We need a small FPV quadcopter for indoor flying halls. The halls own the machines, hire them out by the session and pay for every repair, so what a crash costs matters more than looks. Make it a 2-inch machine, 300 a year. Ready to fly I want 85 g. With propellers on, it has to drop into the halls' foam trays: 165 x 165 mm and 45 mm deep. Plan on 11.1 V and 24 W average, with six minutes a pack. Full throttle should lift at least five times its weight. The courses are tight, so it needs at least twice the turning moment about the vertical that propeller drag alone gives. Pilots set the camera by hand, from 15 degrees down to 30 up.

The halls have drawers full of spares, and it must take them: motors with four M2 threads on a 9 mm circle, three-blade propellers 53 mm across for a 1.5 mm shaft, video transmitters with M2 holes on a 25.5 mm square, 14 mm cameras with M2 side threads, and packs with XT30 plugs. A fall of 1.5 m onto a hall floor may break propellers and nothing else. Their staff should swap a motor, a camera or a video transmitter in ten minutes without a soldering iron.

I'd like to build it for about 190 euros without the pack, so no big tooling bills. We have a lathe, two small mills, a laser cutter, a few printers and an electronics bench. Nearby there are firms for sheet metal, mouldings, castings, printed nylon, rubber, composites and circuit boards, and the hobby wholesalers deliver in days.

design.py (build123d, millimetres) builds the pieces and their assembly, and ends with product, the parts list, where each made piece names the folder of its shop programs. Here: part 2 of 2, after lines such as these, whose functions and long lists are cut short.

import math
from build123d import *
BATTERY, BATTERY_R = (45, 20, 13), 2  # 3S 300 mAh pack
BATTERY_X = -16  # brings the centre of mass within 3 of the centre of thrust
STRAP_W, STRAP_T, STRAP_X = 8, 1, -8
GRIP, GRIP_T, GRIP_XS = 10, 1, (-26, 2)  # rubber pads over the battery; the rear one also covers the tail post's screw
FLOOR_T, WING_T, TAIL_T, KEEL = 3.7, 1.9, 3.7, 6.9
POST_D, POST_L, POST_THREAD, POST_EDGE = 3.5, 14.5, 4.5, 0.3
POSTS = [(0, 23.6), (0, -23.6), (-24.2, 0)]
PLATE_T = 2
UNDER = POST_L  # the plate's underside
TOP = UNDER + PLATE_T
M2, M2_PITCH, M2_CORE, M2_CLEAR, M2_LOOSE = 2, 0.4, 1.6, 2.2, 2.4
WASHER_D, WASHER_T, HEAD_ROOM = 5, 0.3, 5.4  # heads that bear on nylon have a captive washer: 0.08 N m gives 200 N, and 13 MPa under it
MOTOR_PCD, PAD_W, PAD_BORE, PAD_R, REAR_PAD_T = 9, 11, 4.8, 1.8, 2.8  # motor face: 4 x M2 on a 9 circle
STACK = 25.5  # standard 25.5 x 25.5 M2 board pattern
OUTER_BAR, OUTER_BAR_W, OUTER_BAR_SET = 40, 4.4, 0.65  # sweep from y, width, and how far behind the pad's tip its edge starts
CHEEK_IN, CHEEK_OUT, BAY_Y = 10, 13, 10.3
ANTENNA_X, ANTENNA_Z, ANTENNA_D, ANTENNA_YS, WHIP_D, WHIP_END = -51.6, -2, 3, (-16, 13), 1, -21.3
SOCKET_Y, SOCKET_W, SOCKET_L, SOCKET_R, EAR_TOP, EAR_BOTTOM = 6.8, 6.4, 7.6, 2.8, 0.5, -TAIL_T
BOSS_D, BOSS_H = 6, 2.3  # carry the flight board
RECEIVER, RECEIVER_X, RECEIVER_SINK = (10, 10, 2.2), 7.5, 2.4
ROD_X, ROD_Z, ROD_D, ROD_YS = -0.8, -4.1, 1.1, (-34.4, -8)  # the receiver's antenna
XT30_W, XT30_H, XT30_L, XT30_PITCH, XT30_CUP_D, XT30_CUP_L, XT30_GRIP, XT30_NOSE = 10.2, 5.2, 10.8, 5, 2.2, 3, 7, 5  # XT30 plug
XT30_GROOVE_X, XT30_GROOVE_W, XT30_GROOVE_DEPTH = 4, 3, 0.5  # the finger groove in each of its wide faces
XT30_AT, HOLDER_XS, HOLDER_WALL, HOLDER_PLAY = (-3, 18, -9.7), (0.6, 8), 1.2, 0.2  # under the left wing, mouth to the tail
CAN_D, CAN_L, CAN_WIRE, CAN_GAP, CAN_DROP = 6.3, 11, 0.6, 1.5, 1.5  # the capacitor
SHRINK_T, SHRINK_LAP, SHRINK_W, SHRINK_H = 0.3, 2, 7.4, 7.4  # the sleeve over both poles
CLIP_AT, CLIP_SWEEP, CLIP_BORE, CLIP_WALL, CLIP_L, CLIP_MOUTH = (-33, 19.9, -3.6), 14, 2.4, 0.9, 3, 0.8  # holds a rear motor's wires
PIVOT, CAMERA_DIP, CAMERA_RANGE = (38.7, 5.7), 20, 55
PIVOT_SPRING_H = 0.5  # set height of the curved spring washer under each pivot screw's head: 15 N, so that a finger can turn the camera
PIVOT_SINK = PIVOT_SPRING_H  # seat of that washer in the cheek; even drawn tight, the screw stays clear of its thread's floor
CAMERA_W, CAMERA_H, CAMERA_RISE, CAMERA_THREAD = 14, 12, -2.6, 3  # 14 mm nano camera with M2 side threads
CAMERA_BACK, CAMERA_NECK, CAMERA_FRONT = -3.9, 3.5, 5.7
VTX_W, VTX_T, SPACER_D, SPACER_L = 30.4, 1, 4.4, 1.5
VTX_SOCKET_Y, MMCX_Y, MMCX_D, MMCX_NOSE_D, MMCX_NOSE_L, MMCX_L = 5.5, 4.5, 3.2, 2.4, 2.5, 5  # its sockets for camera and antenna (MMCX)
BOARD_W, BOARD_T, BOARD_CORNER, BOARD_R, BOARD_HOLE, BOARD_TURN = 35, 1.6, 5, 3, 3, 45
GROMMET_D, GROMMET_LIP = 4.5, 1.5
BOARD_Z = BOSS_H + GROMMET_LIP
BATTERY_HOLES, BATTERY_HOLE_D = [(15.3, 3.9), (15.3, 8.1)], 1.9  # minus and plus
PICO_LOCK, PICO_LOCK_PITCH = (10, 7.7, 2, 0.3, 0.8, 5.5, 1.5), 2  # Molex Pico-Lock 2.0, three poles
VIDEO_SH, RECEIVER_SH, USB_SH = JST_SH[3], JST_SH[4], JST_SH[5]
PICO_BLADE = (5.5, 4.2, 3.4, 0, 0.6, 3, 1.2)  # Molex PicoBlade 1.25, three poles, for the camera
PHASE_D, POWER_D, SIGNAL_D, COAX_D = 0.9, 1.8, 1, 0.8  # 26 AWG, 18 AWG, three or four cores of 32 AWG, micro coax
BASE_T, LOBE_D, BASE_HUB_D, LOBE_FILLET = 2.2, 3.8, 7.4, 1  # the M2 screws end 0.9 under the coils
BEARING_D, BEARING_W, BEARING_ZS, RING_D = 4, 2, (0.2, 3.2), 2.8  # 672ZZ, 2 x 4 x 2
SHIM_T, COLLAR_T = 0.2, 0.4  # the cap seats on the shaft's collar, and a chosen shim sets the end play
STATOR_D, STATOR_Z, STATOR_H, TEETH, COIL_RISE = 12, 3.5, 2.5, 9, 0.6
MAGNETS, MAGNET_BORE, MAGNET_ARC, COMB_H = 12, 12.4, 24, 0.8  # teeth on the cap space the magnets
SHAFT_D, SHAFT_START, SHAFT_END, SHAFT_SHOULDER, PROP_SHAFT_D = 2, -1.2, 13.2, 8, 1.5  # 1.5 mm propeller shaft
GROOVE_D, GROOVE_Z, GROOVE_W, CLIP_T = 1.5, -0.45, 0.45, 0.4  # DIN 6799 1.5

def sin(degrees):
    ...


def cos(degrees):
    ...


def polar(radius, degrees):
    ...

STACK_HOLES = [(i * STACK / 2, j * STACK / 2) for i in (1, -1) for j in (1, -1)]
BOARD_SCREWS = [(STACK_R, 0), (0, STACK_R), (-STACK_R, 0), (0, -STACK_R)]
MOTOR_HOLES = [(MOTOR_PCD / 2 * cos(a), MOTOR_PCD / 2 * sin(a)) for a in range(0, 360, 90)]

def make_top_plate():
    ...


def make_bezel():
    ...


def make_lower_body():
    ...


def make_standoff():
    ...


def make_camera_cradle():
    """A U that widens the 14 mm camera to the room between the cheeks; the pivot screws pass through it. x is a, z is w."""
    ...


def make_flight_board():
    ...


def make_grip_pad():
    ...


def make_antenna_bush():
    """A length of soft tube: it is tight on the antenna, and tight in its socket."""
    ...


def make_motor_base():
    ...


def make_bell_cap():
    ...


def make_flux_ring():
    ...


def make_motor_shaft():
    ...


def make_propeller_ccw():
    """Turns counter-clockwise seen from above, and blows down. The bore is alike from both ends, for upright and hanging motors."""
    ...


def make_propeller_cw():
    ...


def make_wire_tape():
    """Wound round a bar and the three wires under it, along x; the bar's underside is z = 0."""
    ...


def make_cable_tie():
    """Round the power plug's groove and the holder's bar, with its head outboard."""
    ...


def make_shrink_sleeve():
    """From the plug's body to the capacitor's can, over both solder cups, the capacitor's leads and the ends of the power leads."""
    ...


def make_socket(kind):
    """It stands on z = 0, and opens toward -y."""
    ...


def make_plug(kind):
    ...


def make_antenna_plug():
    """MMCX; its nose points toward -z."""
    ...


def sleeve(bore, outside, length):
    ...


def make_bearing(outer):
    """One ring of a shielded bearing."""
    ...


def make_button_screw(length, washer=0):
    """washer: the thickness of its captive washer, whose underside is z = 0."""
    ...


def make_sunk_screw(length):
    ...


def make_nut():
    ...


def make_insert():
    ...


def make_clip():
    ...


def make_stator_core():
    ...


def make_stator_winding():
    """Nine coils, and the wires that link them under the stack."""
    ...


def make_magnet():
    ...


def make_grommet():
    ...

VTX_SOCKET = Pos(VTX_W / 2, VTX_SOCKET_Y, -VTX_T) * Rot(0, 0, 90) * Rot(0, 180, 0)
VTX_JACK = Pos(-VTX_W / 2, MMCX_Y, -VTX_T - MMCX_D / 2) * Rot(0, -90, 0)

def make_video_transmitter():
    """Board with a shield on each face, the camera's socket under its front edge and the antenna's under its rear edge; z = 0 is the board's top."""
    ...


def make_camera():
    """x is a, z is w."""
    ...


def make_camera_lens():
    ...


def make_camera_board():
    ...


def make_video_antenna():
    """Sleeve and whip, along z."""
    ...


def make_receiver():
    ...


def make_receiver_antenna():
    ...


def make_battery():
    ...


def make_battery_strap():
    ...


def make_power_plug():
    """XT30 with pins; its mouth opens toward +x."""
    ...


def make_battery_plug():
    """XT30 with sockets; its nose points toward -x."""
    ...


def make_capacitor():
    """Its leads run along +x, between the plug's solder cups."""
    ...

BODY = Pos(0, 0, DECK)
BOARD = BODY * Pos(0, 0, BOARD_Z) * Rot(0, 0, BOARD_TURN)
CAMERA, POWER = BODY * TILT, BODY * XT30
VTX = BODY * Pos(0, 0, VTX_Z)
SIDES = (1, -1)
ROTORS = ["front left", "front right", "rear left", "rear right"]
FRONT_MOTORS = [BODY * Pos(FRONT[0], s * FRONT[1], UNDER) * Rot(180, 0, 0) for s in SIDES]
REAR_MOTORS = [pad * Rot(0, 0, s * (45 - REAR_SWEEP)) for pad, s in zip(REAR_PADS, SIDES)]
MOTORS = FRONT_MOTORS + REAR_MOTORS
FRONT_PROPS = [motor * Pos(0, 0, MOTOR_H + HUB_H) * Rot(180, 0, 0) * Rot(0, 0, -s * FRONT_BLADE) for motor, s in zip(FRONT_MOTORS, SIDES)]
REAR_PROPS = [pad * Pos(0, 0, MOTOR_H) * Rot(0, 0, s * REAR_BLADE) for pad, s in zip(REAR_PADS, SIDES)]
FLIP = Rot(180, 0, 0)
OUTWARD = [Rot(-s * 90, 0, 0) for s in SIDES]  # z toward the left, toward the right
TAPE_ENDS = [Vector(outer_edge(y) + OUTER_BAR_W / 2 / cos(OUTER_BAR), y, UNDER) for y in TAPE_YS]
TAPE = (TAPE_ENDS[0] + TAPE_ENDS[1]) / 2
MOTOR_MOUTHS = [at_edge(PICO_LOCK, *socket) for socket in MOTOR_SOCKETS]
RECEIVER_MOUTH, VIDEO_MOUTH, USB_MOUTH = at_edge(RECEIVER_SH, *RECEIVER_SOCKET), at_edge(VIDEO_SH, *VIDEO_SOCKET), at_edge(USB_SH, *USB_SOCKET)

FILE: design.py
CAMERA_MOUTH = VTX * VTX_SOCKET

if __name__ == "__main__":
    standoff, insert, grommet, nut = make_standoff(), make_insert(), make_grommet(), make_nut()
    button_4, button_5, sunk_8 = make_button_screw(4), make_button_screw(5), make_sunk_screw(8)
    washered_5, washered_8 = (make_button_screw(length, WASHER_T) for length in (5, 8))
    sprung_8 = make_button_screw(8, PIVOT_SPRING_H)
    base, cap, ring, shaft, magnet, clip = make_motor_base(), make_bell_cap(), make_flux_ring(), make_motor_shaft(), make_magnet(), make_clip()
    core, winding = make_stator_core(), make_stator_winding()
    outer, inner, shim = make_bearing(outer=True), make_bearing(outer=False), sleeve(SHAFT_D + 0.05, RING_D, SHIM_T)
    spacer, bush, grip = sleeve(M2_CLEAR, SPACER_D, SPACER_L), make_antenna_bush(), make_grip_pad()
    cw, ccw, tape = make_propeller_cw(), make_propeller_ccw(), make_wire_tape()
    motor_socket, motor_plug = make_socket(PICO_LOCK), make_plug(PICO_LOCK)
    assembly = Compound(children=[
        BODY * make_lower_body(),  # Lower body-1
        BODY * Pos(0, 0, UNDER) * make_top_plate(),  # Top plate-1
        BODY * Pos(0, 0, TOP) * make_bezel(),  # Bezel-1
        *[BODY * Pos(x, y) * standoff for x, y in POSTS],  # Standoff
        *[BODY * Pos(x, y, -WING_T) * FLIP * washered_5 for x, y in POSTS],  # Frame screw
        *[BODY * Pos(x, y, TOP) * button_5 for x, y in POSTS],  # Plate screw
        *[motor * base for motor in MOTORS],  # Motor base
        *[motor * core for motor in MOTORS],  # Stator core
        *[motor * winding for motor in MOTORS],  # Stator winding
        *[motor * Pos(0, 0, z) * outer for motor in MOTORS for z in BEARING_ZS],  # Bearing outer ring
        *[motor * Pos(0, 0, z) * inner for motor in MOTORS for z in BEARING_ZS],  # Bearing inner ring
        *[motor * Pos(0, 0, BEARING_ZS[0] - SHIM_T) * shim for motor in MOTORS],  # Shim washer
        *[motor * shaft for motor in MOTORS],  # Motor shaft
        *[motor * Pos(0, 0, GROOVE_Z) * clip for motor in MOTORS],  # Shaft clip
        *[motor * cap for motor in MOTORS],  # Bell cap
        *[motor * ring for motor in MOTORS],  # Flux ring
        *[motor * Rot(0, 0, k * 360 / MAGNETS) * magnet for motor in MOTORS for k in range(MAGNETS)],  # Rotor magnet
        *[motor * Pos(x, y, -PLATE_T) * FLIP * button_4 for motor in FRONT_MOTORS for x, y in MOTOR_HOLES],  # Front motor screw
        *[motor * Pos(x, y, -REAR_PAD_T) * FLIP * washered_5 for motor in REAR_MOTORS for x, y in MOTOR_HOLES],  # Rear motor screw
        *[place * cw for place in (FRONT_PROPS[0], REAR_PROPS[1])],  # Propeller CW
        *[place * ccw for place in (FRONT_PROPS[1], REAR_PROPS[0])],  # Propeller CCW
        *[BODY * Pos(TAPE.X, s * TAPE.Y, TAPE.Z) * Rot(0, 0, s * (90 - OUTER_BAR)) * tape for s in SIDES],  # Wire tape
        BOARD * make_flight_board(),  # Flight board-1
        *[mouth * motor_socket for mouth in MOTOR_MOUTHS],  # Motor socket
        *[mouth * motor_plug for mouth in MOTOR_MOUTHS],  # Motor plug
        RECEIVER_MOUTH * make_socket(RECEIVER_SH),  # Signal socket-1
        RECEIVER_MOUTH * make_plug(RECEIVER_SH),  # Signal plug-1
        VIDEO_MOUTH * make_socket(VIDEO_SH),  # Video socket-1
        VIDEO_MOUTH * make_plug(VIDEO_SH),  # Video plug-1
        USB_MOUTH * make_socket(USB_SH),  # Setup socket-1
        CAMERA_MOUTH * make_plug(PICO_BLADE),  # Camera plug-1
        *[BODY * Pos(x, y, BOARD_Z) * grommet for x, y in BOARD_SCREWS],  # Grommet
        *[BODY * Pos(x, y, BOSS_H) * insert for x, y in BOARD_SCREWS],  # Insert
        *[BODY * Pos(x, y, BOARD_Z + BOARD_T + GROMMET_LIP) * washered_8 for x, y in BOARD_SCREWS],  # Board screw
        VTX * make_video_transmitter(),  # Video transmitter-1
        VTX * VTX_JACK * make_antenna_plug(),  # Antenna plug-1
        *[VTX * Pos(x, y) * spacer for x, y in STACK_HOLES],  # Stack spacer
        *[BODY * Pos(x, y, TOP) * sunk_8 for x, y in STACK_HOLES],  # Stack screw
        *[VTX * Pos(x, y, -VTX_T) * FLIP * nut for x, y in STACK_HOLES],  # Stack nut
        CAMERA * make_camera_cradle(),  # Camera cradle-1
        CAMERA * make_camera(),  # Camera-1
        CAMERA * Pos(CAMERA_FRONT - 1, 0, CAMERA_RISE) * Rot(0, 90, 0) * make_camera_lens(),  # Camera lens-1
        CAMERA * make_camera_board(),  # Camera sensor board-1
        *[CAMERA * out * Pos(0, 0, CHEEK_OUT - PIVOT_SINK) * sprung_8 for out in OUTWARD],  # Pivot screw
        BODY * Pos(ANTENNA_X, 0, ANTENNA_Z) * OUTWARD[0] * make_video_antenna(),  # Video antenna-1
        *[BODY * Pos(ANTENNA_X, s * SOCKET_Y, ANTENNA_Z) * OUTWARD[0] * bush for s in SIDES],  # Antenna bush
        BODY * Pos(RECEIVER_X, 0, -RECEIVER_SINK) * make_receiver(),  # Receiver-1
        BODY * Pos(ROD_X, 0, ROD_Z) * OUTWARD[0] * make_receiver_antenna(),  # Receiver antenna-1
        POWER * make_power_plug(),  # Power plug-1
        POWER * Pos(-XT30_CUP_L - CAN_GAP, 0, 0) * make_capacitor(),  # Capacitor-1
        POWER * make_shrink_sleeve(),  # Shrink sleeve-1
        POWER * Pos(XT30_GROOVE_X, 0, 0) * make_cable_tie(),  # Cable tie-1
        POWER * Pos(XT30_L, 0, 0) * make_battery_plug(),  # Battery plug-1
        *[BODY * Pos(x, 0, -FLOOR_T - GRIP_T) * grip for x in GRIP_XS],  # Grip pad
        Pos(BATTERY_X, 0, STRAP_T + BATTERY[2] / 2) * make_battery(),  # Battery-1
        BODY * Pos(STRAP_X, 0, 0) * make_battery_strap(),  # Battery strap-1
    ])

    def point(place, *at):
        return [round(v, 3) for v in (place * Pos(*at or (0, 0, 0))).position]

    def way(place, *along):
        return [round(v, 5) for v in (place * Pos(*along)).position - place.position]

    def copies(name, *numbers):
        return [f"{name}-{n}" for n in numbers]

    def share(name, motor, each):
        """The copies of a piece that belong to one motor."""
        return copies(name, *range(motor * each + 1, (motor + 1) * each + 1))

    def put(names, come=None, travel=25):
        names = [names] if isinstance(names, str) else names
        return {"put": names, "from": come, "travel": travel} if come else {"put": names}

    def plug_in(name, kind, mouth):
        """From in front of its socket."""
        return put(name, way(mouth, 0, -1, 0), kind[5] + 0.5)

    def screw(name, length, grams, start=0):
        return {"bought": name, "material": "stainless steel 304", "finish": "stainless steel", "grams": grams,
                "threads": [{"male": True, "d": M2, "pitch": M2_PITCH, "from": [0, 0, -start], "to": [0, 0, -length]}]}

    def washered(length, grams):
        return screw(f"button head socket screw M2x{length} with captive washer and thread lock", length - WASHER_T, grams)

    def tapped(start, end):
        return {"male": False, "d": M2, "pitch": M2_PITCH, "from": start, "to": end}

    def of_motor(material, finish, grams, **more):
        return {"bought": MOTOR, "material": material, "finish": finish, "grams": grams, **more}

    UP, DOWN, AHEAD, BACK, LEFT, RIGHT = [0, 0, 1], [0, 0, -1], [1, 0, 0], [-1, 0, 0], [0, 1, 0], [0, -1, 0]
    PROPS = ["Propeller CW-1", "Propeller CCW-1", "Propeller CCW-2", "Propeller CW-2"]
    SPINS = [1, -1, 1, -1]  # about each motor's own z
    MOTOR = "brushless outrunner motor 1202.5, 8000 rpm/V, 11.1 V, 7 A peak, sensorless, balanced"
    CAMERA_UNIT = "FPV nano camera 14 mm, 3.3 V 0.3 W"
    BODY_RED = "#8f0b0e plastic"
    STATOR_PARTS = (("Motor base", 1), ("Stator core", 1), ("Stator winding", 1), ("Bearing outer ring", 2))
    ROTOR_PARTS = (("Motor shaft", 1), ("Bell cap", 1), ("Flux ring", 1), ("Rotor magnet", MAGNETS), ("Bearing inner ring", 2), ("Shim washer", 1), ("Shaft clip", 1))

    def motor_copies(k, parts=STATOR_PARTS + ROTOR_PARTS):
        return [c for name, each in parts for c in share(name, k, each)]

    def stop(place, at, along, body="frame"):
        return [body, point(place, *at), way(place, *Vector(along).normalized())]

    def cable(d, *through, colour="black"):
        return {"d": d, "finish": f"{colour} rubber", "through": list(through)}

    def into(kind, mouth, offset=0):
        """The last stop of a lead, at the back of its plug."""
        return stop(mouth, (offset, -kind[6], kind[2] / 2), LEFT)

    def beside(side, phase, at, along, spread):
        """A stop of a run that is given for the left side; the three wires lie along spread, or in a bundle if there is none."""
        level = Vector(-along[1], along[0]).normalized()
        across_run, up = polar(0.6 * PHASE_D, 210 - 120 * phase)
        shift = Vector(spread).normalized() * (phase - 1) * (PHASE_D + 0.1) if spread else level * across_run + Vector(0, 0, up)
        (x, y, z), (dx, dy, dz) = Vector(at) + shift, along
        return stop(BODY, (x, side * y, z), (dx, side * dy, dz))

    def phase_wire(k, phase):
        """From a motor's windings, out between two lobes of its base, along the arm and on to its plug."""
        side = SIDES[k % 2]
        out = MOTORS[k] * Rot(0, 0, side * (135 if k < 2 else -45))
        across_gap = (phase - 1) * (PHASE_D + 0.1) * side * (-1 if k < 2 else 1)
        return cable(PHASE_D, stop(out, (4.2, across_gap, 2.7), (1, 0, -0.05)), stop(out, (8, across_gap, 2.1), (1, 0, -0.2)),
                     *(beside(side, phase, *row) for row in RUNS[k]), into(PICO_LOCK, MOTOR_MOUTHS[k], (phase - 1) * PICO_LOCK_PITCH * POLE_ORDER[k]), colour="#7a0a0c")

    def power_leads(pole, colour):
        """From the pack's tail round to its socket, and from the plug over the capacitor and through the wing into the board. Pole 0 is minus."""
        (x, y, z), across_plug = XT30_AT, (pole - 0.5) * XT30_PITCH
        tail, radius = BATTERY_X - BATTERY[0] / 2, LOOP_R + across_plug
        return [cable(POWER_D, stop(BODY, (tail, y - LOOP_R - radius, z), BACK), stop(BODY, (tail - radius, y - LOOP_R, z), LEFT),
                      stop(BODY, (tail, y + across_plug, z), AHEAD), stop(BODY, (x - XT30_L - XT30_GRIP, y + across_plug, z), AHEAD), colour=colour),
                cable(POWER_D, stop(BODY, (x + XT30_CUP_L, y + across_plug, z + 1), (1, 0, 0.4)), stop(BODY, (x + XT30_CUP_L + CAN_GAP + SHRINK_LAP, y + across_plug, z + 1.9), (1, -0.1, 0.25)),
                      stop(BODY, *LEAD_RISES[pole]), stop(BOARD, (*BATTERY_HOLES[pole], 0), UP), colour=colour)]

    # Cable runs
    LOOP_R, POLE_ORDER = 8, (1, -1, 1, -1)
    LEAD_RISES = [((8, 14.5, -2), (0.15, -0.2, 1)), ((6.6, 17.9, -2), (-0.1, -0.45, 1))]
    CAMERA_LOOP = [((25, -1.5, 1.5), (-0.3, 0.6, -0.7)), ((24, 3, 0), (0, 1, 0.2)), ((24, 7, 5), (-0.1, 0, 1))]  # hangs between the cheeks, and pays out as the camera tilts up
    BAR_WAY, BAR_ACROSS = (-sin(OUTER_BAR), -cos(OUTER_BAR), 0), (cos(OUTER_BAR), -sin(OUTER_BAR), 0)
    UNDER_BAR = [(end - (0, 0, PHASE_D / 2 + 0.05), BAR_WAY, BAR_ACROSS) for end in TAPE_ENDS[::-1]]
    REAR_RUN = [((-40.5, 21, 0.2), (0.6, -0.4, -0.7), (0.5, 0.8, 0)), (CLIP_AT, (cos(CLIP_SWEEP), -sin(CLIP_SWEEP), -0.1), None),
                ((-26, 18.8, -6.6), (1, 0.3, -0.2), (-0.3, 1, 0)), ((-19.5, 22, -4.5), (0.6, 0.4, 0.7), (-0.6, 0.8, 0)), ((-16, 22, 0.8), (0.5, -0.4, 0.8), (0.2, 1, 0))]
    RUNS = [[*UNDER_BAR, ((11.5, 21.5, 11.5), (0.5, -0.7, -0.4), (1, 0.3, 0)), ((19.5, 15, 6.5), (0.4, -0.5, -0.8), (1, 0, 0))],
            [*UNDER_BAR, ((10, 23.2, 10.5), (0.2, -0.3, -1), (1, -0.5, 0)), ((12.6, 20.2, 5), (0.1, -0.5, -0.9), (1, -0.8, 0))], REAR_RUN, REAR_RUN]

    # Rails: pack, 11.1 V (12.6 full), 28 A at most, through the XT30 and two 18 AWG leads to the board's 1 milliohm shunt; the capacitor stands on the plug.
    #        5 V 1 A from the board's step-down converter, or from USB: a diode from each, so that USB feeds neither the pack's rail nor the motors.
    #        3.3 V 0.5 A from its regulator, for the five controllers and the inertial sensor.
    # Motors: each has three half bridges (30 V switches good for 5 A r.m.s.; push-pull stages drive the upper gates), a 6.5 A plug and three 26 AWG wires; the idle phase tells its angle.
    #         Each drive reports its speed, and the controller holds it to 52,000 rpm. There a propeller gives 1.5 N and takes 7.4 mN m:
    #         6.5 A a motor, 5.3 A r.m.s. in a wire, 3.8 in a switch and 26 A from the pack at most. Hover takes 21,000 rpm and 1.3 A a motor.
    #         The controller also cuts the throttle back when the shunt shows 26 A, or more than 10 A for 5 seconds.
    # Receiver: ground, 5 V and a serial port, by a four-core lead to the four-pole socket; coax to its whip.
    # Video transmitter: ground, pack voltage and a one-wire serial port, by a three-core lead to the three-pole socket; the tail antenna's coax plugs into its rear edge.
    # Camera: ground and 3.3 V from the video transmitter, and its video signal back, by one lead with slack for the tilt, whose PicoBlade plug goes into the front edge.
    # Set-up: USB on the five-pole socket, in the order of a USB header (5 V, D-, D+, ground, shield); its lead is plugged in on the bench only.
    # Pack: no fuse and no protection circuit, as on such craft; the controller reads its voltage and current, and warns the pilot.
    #       It is charged off the craft, through a balance lead that isn't drawn
    # Heat goes into the propellers' air: the board and each motor shed about 1 W in hover, and 9 and 13 W in a burst of full throttle,
    #       which warms a motor by 35 K in its 5 seconds.
    # Stop: the pilot's arming switch, or a lost signal, opens all bridges; pulling the XT30 cuts the supply.
    cables = [
        *(phase_wire(k, phase) for k in range(4) for phase in range(3)),
        *power_leads(0, "black"), *power_leads(1, "red"),
        cable(SIGNAL_D, stop(BODY, (RECEIVER_X + 2, -3.2, -0.6), (0.2, -0.6, 0.6)), stop(BODY, (11.5, -10.6, 1), (0.6, -0.8, 0)), stop(BODY, (15.5, -15, 1), (0.9, -0.4, 0.1)),
              stop(BODY, (20, -13.3, 2), (0.1, 1, 0.1)), into(RECEIVER_SH, RECEIVER_MOUTH)),
        cable(SIGNAL_D, stop(VTX, (-6, VTX_W / 2 - 0.5, -VTX_T - 0.5), (-0.3, 1, -0.1)), stop(BODY, (-12, 19, 10.5), (-1, 0.1, -0.1)), stop(BODY, (-19.5, 15.5, 8.5), (-0.4, -0.9, -0.25)), into(VIDEO_SH, VIDEO_MOUTH)),
        cable(SIGNAL_D, stop(CAMERA, (CAMERA_BACK - 1.5, -3, CAMERA_RISE), BACK, "camera"), *(stop(BODY, *row) for row in CAMERA_LOOP), into(PICO_BLADE, CAMERA_MOUTH)),
        cable(COAX_D, stop(BODY, (RECEIVER_X - 2.3, 2, 0.2), (-1, 0, 0.1)), stop(BODY, (ROD_X, -2, 0.2), (0, -1, -0.7)), stop(BODY, (ROD_X, ROD_YS[1], ROD_Z), (0, -1, -0.1))),
        cable(COAX_D, stop(BODY, (ANTENNA_X, ANTENNA_YS[1], ANTENNA_Z), LEFT), stop(BODY, (-47.5, 17, -4.4), (1, 0.1, -0.1)), stop(BODY, (-40, 13, -3), (0.7, -0.5, 0.4)),
              stop(BODY, (-28, 6.5, 7), (0.7, -0.3, 0.6)), stop(VTX * VTX_JACK, (0, 0, MMCX_L), DOWN)),
    ]

    product = {
        "name": "2-inch FPV quadcopter drone",
        "yearly": 300,
        "balances": True,
        "pieces": {
            "Top plate": {"folder": "top_plate", "material": "FR4", "finish": "white plastic"},  # glass epoxy without copper, under a white mask
            "Lower body": {"folder": "lower_body", "material": "PA12", "finish": BODY_RED},
            "Bezel": {"folder": "bezel", "material": "PA12", "finish": BODY_RED},
            "Camera cradle": {"folder": "camera_cradle", "material": "PA12", "finish": "#34383a plastic"},
            "Standoff": {"folder": "standoff", "material": "aluminium 6061-T6", "finish": "anodised aluminium",
                         "threads": [tapped([0, 0, 0], [0, 0, POST_THREAD]), tapped([0, 0, POST_L], [0, 0, POST_L - POST_THREAD])]},
            "Flight board": {"folder": "flight_board", "material": "FR4", "finish": "black plastic"},
            "Antenna bush": {"folder": "antenna_bush", "material": "silicone", "finish": "black rubber"},
            "Grip pad": {"folder": "grip_pad", "material": "rubber", "finish": "black rubber"},
            "Motor base": of_motor("aluminium 6061-T6", "anodised aluminium", 0.5, threads=[tapped([x, y, 0], [x, y, BASE_T]) for x, y in MOTOR_HOLES]),
            "Stator core": of_motor("electrical steel M270-35A", "steel", 0.9),
            "Stator winding": of_motor("copper", "copper", 0.6),
            "Bell cap": of_motor("aluminium 6061-T6", "anodised aluminium", 0.45),
            "Flux ring": of_motor("free-cutting steel 11SMnPb30", "nickel", 0.95),
            "Rotor magnet": {"bought": MOTOR, "finish": "nickel", "grams": 0.06},
            "Motor shaft": of_motor("stainless steel 420", "stainless steel", 0.3),
            "Bearing outer ring": of_motor("bearing steel 100Cr6", "steel", 0.07),
            "Bearing inner ring": of_motor("bearing steel 100Cr6", "steel", 0.04),
            "Shim washer": of_motor("brass C260", "brass", 0.005),
            "Shaft clip": of_motor("spring steel", "blackened steel", 0.02),
            **{f"Propeller {hand}": {"bought": f"2-inch three-blade propeller {hand}, for a 1.5 mm shaft", "material": "PC", "finish": "#ff1c05 plastic", "grams": 0.5} for hand in ("CW", "CCW")},
            "Frame screw": washered(5, 0.2),
            "Rear motor screw": washered(5, 0.2),
            "Board screw": washered(8, 0.26),
            "Pivot screw": screw("button head socket screw M2x8 with captive curved spring washer and thread lock", 8 - PIVOT_SPRING_H, 0.26),
            "Plate screw": screw("button head socket screw M2x5 with thread lock", 5, 0.16),
            "Front motor screw": screw("button head socket screw M2x4 with thread lock", 4, 0.14),
            "Stack screw": screw("countersunk cross-head screw ISO 7046 M2x8", 8, 0.19, 0.9),
            "Stack nut": {"bought": "nylon hexagon nut M2", "material": "PA6", "finish": "white plastic", "grams": 0.02, "threads": [tapped([0, 0, 0], [0, 0, 1.6])]},
            "Stack spacer": {"bought": "nylon spacer 2.2 x 4.4 x 1.5", "material": "PA6", "finish": "#dcb46a plastic", "grams": 0.02},
            "Insert": {"bought": "INSERT M2x3"},
            "Grommet": {"bought": "M2 damping grommet for a 3 mm hole", "material": "silicone", "finish": "#f01010 rubber", "grams": 0.05},
            "Motor socket": {"bought": "Molex Pico-Lock 2.0 side-entry header, 3 poles, 6.5 A", "finish": "black plastic", "grams": 0.25},
            "Motor plug": {"bought": "Molex Pico-Lock 2.0 plug on the motor's lead, 3 poles, 6.5 A", "finish": "black plastic", "grams": 0.15},
            "Signal socket": {"bought": "JST SH side-entry header, 4 poles, 1 A", "finish": "black plastic", "grams": 0.1},
            "Signal plug": {"bought": "JST SH plug on its unit's lead, 4 poles, 1 A", "finish": "black plastic", "grams": 0.05},
            "Video socket": {"bought": "JST SH side-entry header, 3 poles, 1 A", "finish": "black plastic", "grams": 0.08},
            "Video plug": {"bought": "JST SH plug on its unit's lead, 3 poles, 1 A", "finish": "black plastic", "grams": 0.04},
            "Setup socket": {"bought": "JST SH side-entry header, 5 poles, 1 A", "finish": "black plastic", "grams": 0.12},
            "Camera plug": {"bought": "Molex PicoBlade 1.25 plug on the camera's lead, 3 poles, 1 A", "finish": "black plastic", "grams": 0.05},
            "Video transmitter": {"bought": "5.8 GHz video transmitter 25.5 x 25.5, 7 to 13 V 2.5 W", "finish": "#4c4e4e paint", "grams": 5.5},
            "Camera": {"bought": CAMERA_UNIT, "finish": "#2c2f31 plastic", "grams": 2.2,
                       "threads": [tapped([0, s * CAMERA_W / 2, 0], [0, s * (CAMERA_W / 2 - CAMERA_THREAD), 0]) for s in SIDES]},
            "Camera lens": {"bought": CAMERA_UNIT, "material": "glass", "finish": "#564a60 plastic", "grams": 0.3},
            "Camera sensor board": {"bought": CAMERA_UNIT, "finish": "#8f9078 plastic", "grams": 0.5},
            "Video antenna": {"bought": "5.8 GHz sleeve dipole antenna with MMCX lead", "finish": "black plastic", "grams": 0.8},
            "Antenna plug": {"bought": "straight MMCX plug on the antenna's lead", "finish": "brass", "grams": 0.25},
            "Wire tape": {"bought": "self-adhesive glass cloth tape 10 mm wide", "material": "fabric", "finish": "white fabric", "grams": 0.04},
            "Receiver": {"bought": "2.4 GHz serial radio receiver 10 x 10, 5 V 0.3 W", "finish": "black plastic", "grams": 0.5},
            "Receiver antenna": {"bought": "2.4 GHz whip antenna with U.FL lead", "finish": "black plastic", "grams": 0.2},
            "Power plug": {"bought": "XT30U-M power plug 30 A", "material": "PA6", "finish": "#e8b817 plastic", "grams": 0.9},
            "Battery plug": {"bought": "XT30U-F power socket 30 A on the pack's lead", "material": "PA6", "finish": "#e8b817 plastic", "grams": 0.9},
            "Capacitor": {"bought": "electrolytic capacitor 150 uF 25 V, 6.3 x 11", "finish": "black plastic", "grams": 0.6},
            "Shrink sleeve": {"bought": "glue-lined heat-shrink sleeve 12 mm", "material": "TPE", "finish": "black rubber", "grams": 0.15},
            "Cable tie": {"bought": "cable tie 2.5 x 100", "material": "PA6", "finish": "black plastic", "grams": 0.12},
            "Battery": {"bought": "lithium polymer battery 3S 11.1 V 0.3 Ah 95C", "finish": "#2a2a2c plastic", "grams": 24},
            "Battery strap": {"bought": "hook-and-loop strap 8 x 100", "material": "fabric", "finish": "black fabric", "grams": 0.6},
        },
        "bodies": {
            "frame": ["Lower body-1"],
            **{f"{name} rotor": [PROPS[k], *motor_copies(k, ROTOR_PARTS)] for k, name in enumerate(ROTORS)},
            "camera": ["Camera cradle-1", "Camera-1", "Camera lens-1", "Camera sensor board-1", *copies("Pivot screw", 1, 2)],
        },
        "joins": [
            *([name, f"Motor shaft-{n}", "press"] for n, name in enumerate(PROPS, 1)),
            ["Bezel-1", "Top plate-1", "glue"],
            *([c, "Top plate-1", "tie"] for c in copies("Wire tape", 1, 2)),
            ["Video antenna-1", "Lower body-1", "snap"],
            # The inserts are knurled, and are pressed in hot
            *([c, "Lower body-1", "press"] for c in copies("Insert", 1, 2, 3, 4) + copies("Antenna bush", 1, 2)),
            # The grommets are pulled through their holes; their screws are set snug, not tight, and hold by the thread lock
            *([c, "Flight board-1", "snap"] for c in copies("Grommet", 1, 2, 3, 4)),
            *([c, "Flight board-1", "solder"] for c in [*copies("Motor socket", 1, 2, 3, 4), "Signal socket-1", "Video socket-1", "Setup socket-1"]),
            *([c, "Video antenna-1", "press"] for c in copies("Antenna bush", 1, 2)),
            *([c, "Lower body-1", "glue"] for c in ["Receiver-1", "Receiver antenna-1", *copies("Grip pad", 1, 2)]),
            ["Capacitor-1", "Power plug-1", "solder"],
            ["Shrink sleeve-1", "Power plug-1", "glue"],
            *(["Cable tie-1", c, "tie"] for c in ("Power plug-1", "Lower body-1")),
            # Plugs hold by their sprung contacts and latches, and are pulled by hand
            *([f"Motor plug-{n}", f"Motor socket-{n}", "press"] for n in (1, 2, 3, 4)),
            *([f"{kind} plug-1", f"{kind} socket-1", "press"] for kind in ("Signal", "Video")),
            *([c, "Video transmitter-1", "press"] for c in ("Camera plug-1", "Antenna plug-1")),
            ["Battery plug-1", "Power plug-1", "press"],
            ["Battery strap-1", "Lower body-1", "tie"],
            ["Battery strap-1", "Battery-1", "tie"],
        ],
        "joints": [
            *({"name": name, "type": "hinge", "on": "frame", "moves": f"{name} rotor", "at": point(motor, 0, 0, STATOR_Z), "axis": way(motor, 0, 0, spin)}
              for name, motor, spin in zip(ROTORS, MOTORS, SPINS)),
            # Set by hand from 20 degrees down to 35 up; each pivot screw pinches a cheek and an arm of the cradle between its washer and the camera.
            {"name": "camera tilt", "type": "hinge", "on": "frame", "moves": "camera", "at": point(CAMERA), "axis": RIGHT, "range": [0, CAMERA_RANGE],
             "holds_by": ["Pivot screw-1", "Lower body-1"]},
        ],
        "stops": [{"joint": "camera tilt", "at": end, "between": ["Camera cradle-1", "Lower body-1"]} for end in (0, CAMERA_RANGE)],
        # 1.2 mN m an ampere, less 0.3 A of idle current: 2.8 A lasting, 7 A peak; 52,000 rpm under the propeller's load
        "drives": [{"joint": name, "by": [f"Stator core-{k + 1}", f"Flux ring-{k + 1}"], "rated": 0.003, "peak": 0.008, "speed": 312000} for k, name in enumerate(ROTORS)],
        "cables": cables,
        # The power lead is soldered into the board on the bench, and goes in with it; every other lead is plugged in at its step.
        "order": [
            {"group": "flight board", "steps": [put("Flight board-1"), put(["Video socket-1", "Setup socket-1"], UP), put(copies("Motor socket", 1, 2, 3, 4) + ["Signal socket-1"], DOWN),
                                                put(copies("Grommet", 1, 2, 3, 4), UP)]},
            {"group": "antenna", "steps": [put("Video antenna-1"), put("Antenna bush-1", LEFT), put("Antenna bush-2", RIGHT)]},
            {"group": "power lead", "steps": [put("Power plug-1"), put("Capacitor-1", AHEAD), put("Shrink sleeve-1", AHEAD)]},
            {"group": "camera", "steps": [put("Camera cradle-1"), put(["Camera-1", "Camera lens-1", "Camera sensor board-1"], way(CAMERA, 0, 0, 1))]},
            {"group": "top", "steps": [put("Top plate-1"), put("Bezel-1", UP), put(copies("Stack screw", 1, 2, 3, 4), UP), put(copies("Stack spacer", 1, 2, 3, 4), DOWN),
                                       put("Video transmitter-1", DOWN), put(copies("Stack nut", 1, 2, 3, 4), DOWN),
                                       put(motor_copies(0), DOWN), put(motor_copies(1), DOWN), put(copies("Front motor screw", *range(1, 9)), UP),
                                       {"put": copies("Wire tape", 1, 2), "in_place": "wound"}]},
            put("Lower body-1"),
            put(copies("Insert", 1, 2, 3, 4), UP),
            *(step for k in (2, 3) for step in (put(motor_copies(k), way(MOTORS[k], 0, 0, 1)), put(share("Rear motor screw", k - 2, 4), way(MOTORS[k], 0, 0, -1)))),
            put(copies("Standoff", 1, 2, 3), UP),
            put(copies("Frame screw", 1, 2, 3), DOWN),
            put("@antenna", DOWN),
            put("Receiver-1", UP),
            put("Receiver antenna-1", DOWN),
            put("@flight board", UP),
            put(copies("Board screw", 1, 2, 3, 4), UP),
            put("@power lead", DOWN),
            {"put": ["Cable tie-1"], "in_place": "tied"},
            *(plug_in(f"Motor plug-{k + 1}", PICO_LOCK, MOTOR_MOUTHS[k]) for k in (2, 3)),
            plug_in("Signal plug-1", RECEIVER_SH, RECEIVER_MOUTH),
            {"put": ["@top"], "path": [[-6, 0, 0], [0, 0, 30]]},
            put(copies("Plate screw", 1, 2, 3), UP),
            put("@camera", way(CAMERA, cos(45), 0, sin(45))),
            put("Pivot screw-1", LEFT), put("Pivot screw-2", RIGHT),
            *(plug_in(f"Motor plug-{k + 1}", PICO_LOCK, MOTOR_MOUTHS[k]) for k in (0, 1)),
            {"put": ["Video plug-1"], "path": [way(VIDEO_MOUTH, 0, -3.5, 0), [0, 0, 2], way(VIDEO_MOUTH, 0, -25, 0)]},
            plug_in("Camera plug-1", PICO_BLADE, CAMERA_MOUTH),
            put("Antenna plug-1", BACK, MMCX_NOSE_L + 0.5),
            *(put(name, way(motor, 0, 0, 1)) for name, motor in zip(PROPS, MOTORS)),
            put(copies("Grip pad", 1, 2), DOWN),
            put("Battery-1", DOWN),
            {"put": ["Battery strap-1"], "in_place": "threaded"},
            put("Battery plug-1", BACK),
        ],
        "show": [
            {"move": {"camera tilt": 45}, "seconds": 1.2},
            {"move": {name: 360 for name in ROTORS}, "seconds": 1},
            {"move": {name: 2880 for name in ROTORS}, "seconds": 2.8, "steady": True},
            {"move": {"camera tilt": 0, **{name: 3240 for name in ROTORS}}, "seconds": 1},
        ],
        "spec": {"grams": 85, "volts": 11.1, "watts": 24, "run_hours": 0.1, "mates": [["Top plate-1", f"holes {STACK}"], ["Motor base-1", f"PCD {MOTOR_PCD}"]]},
    }
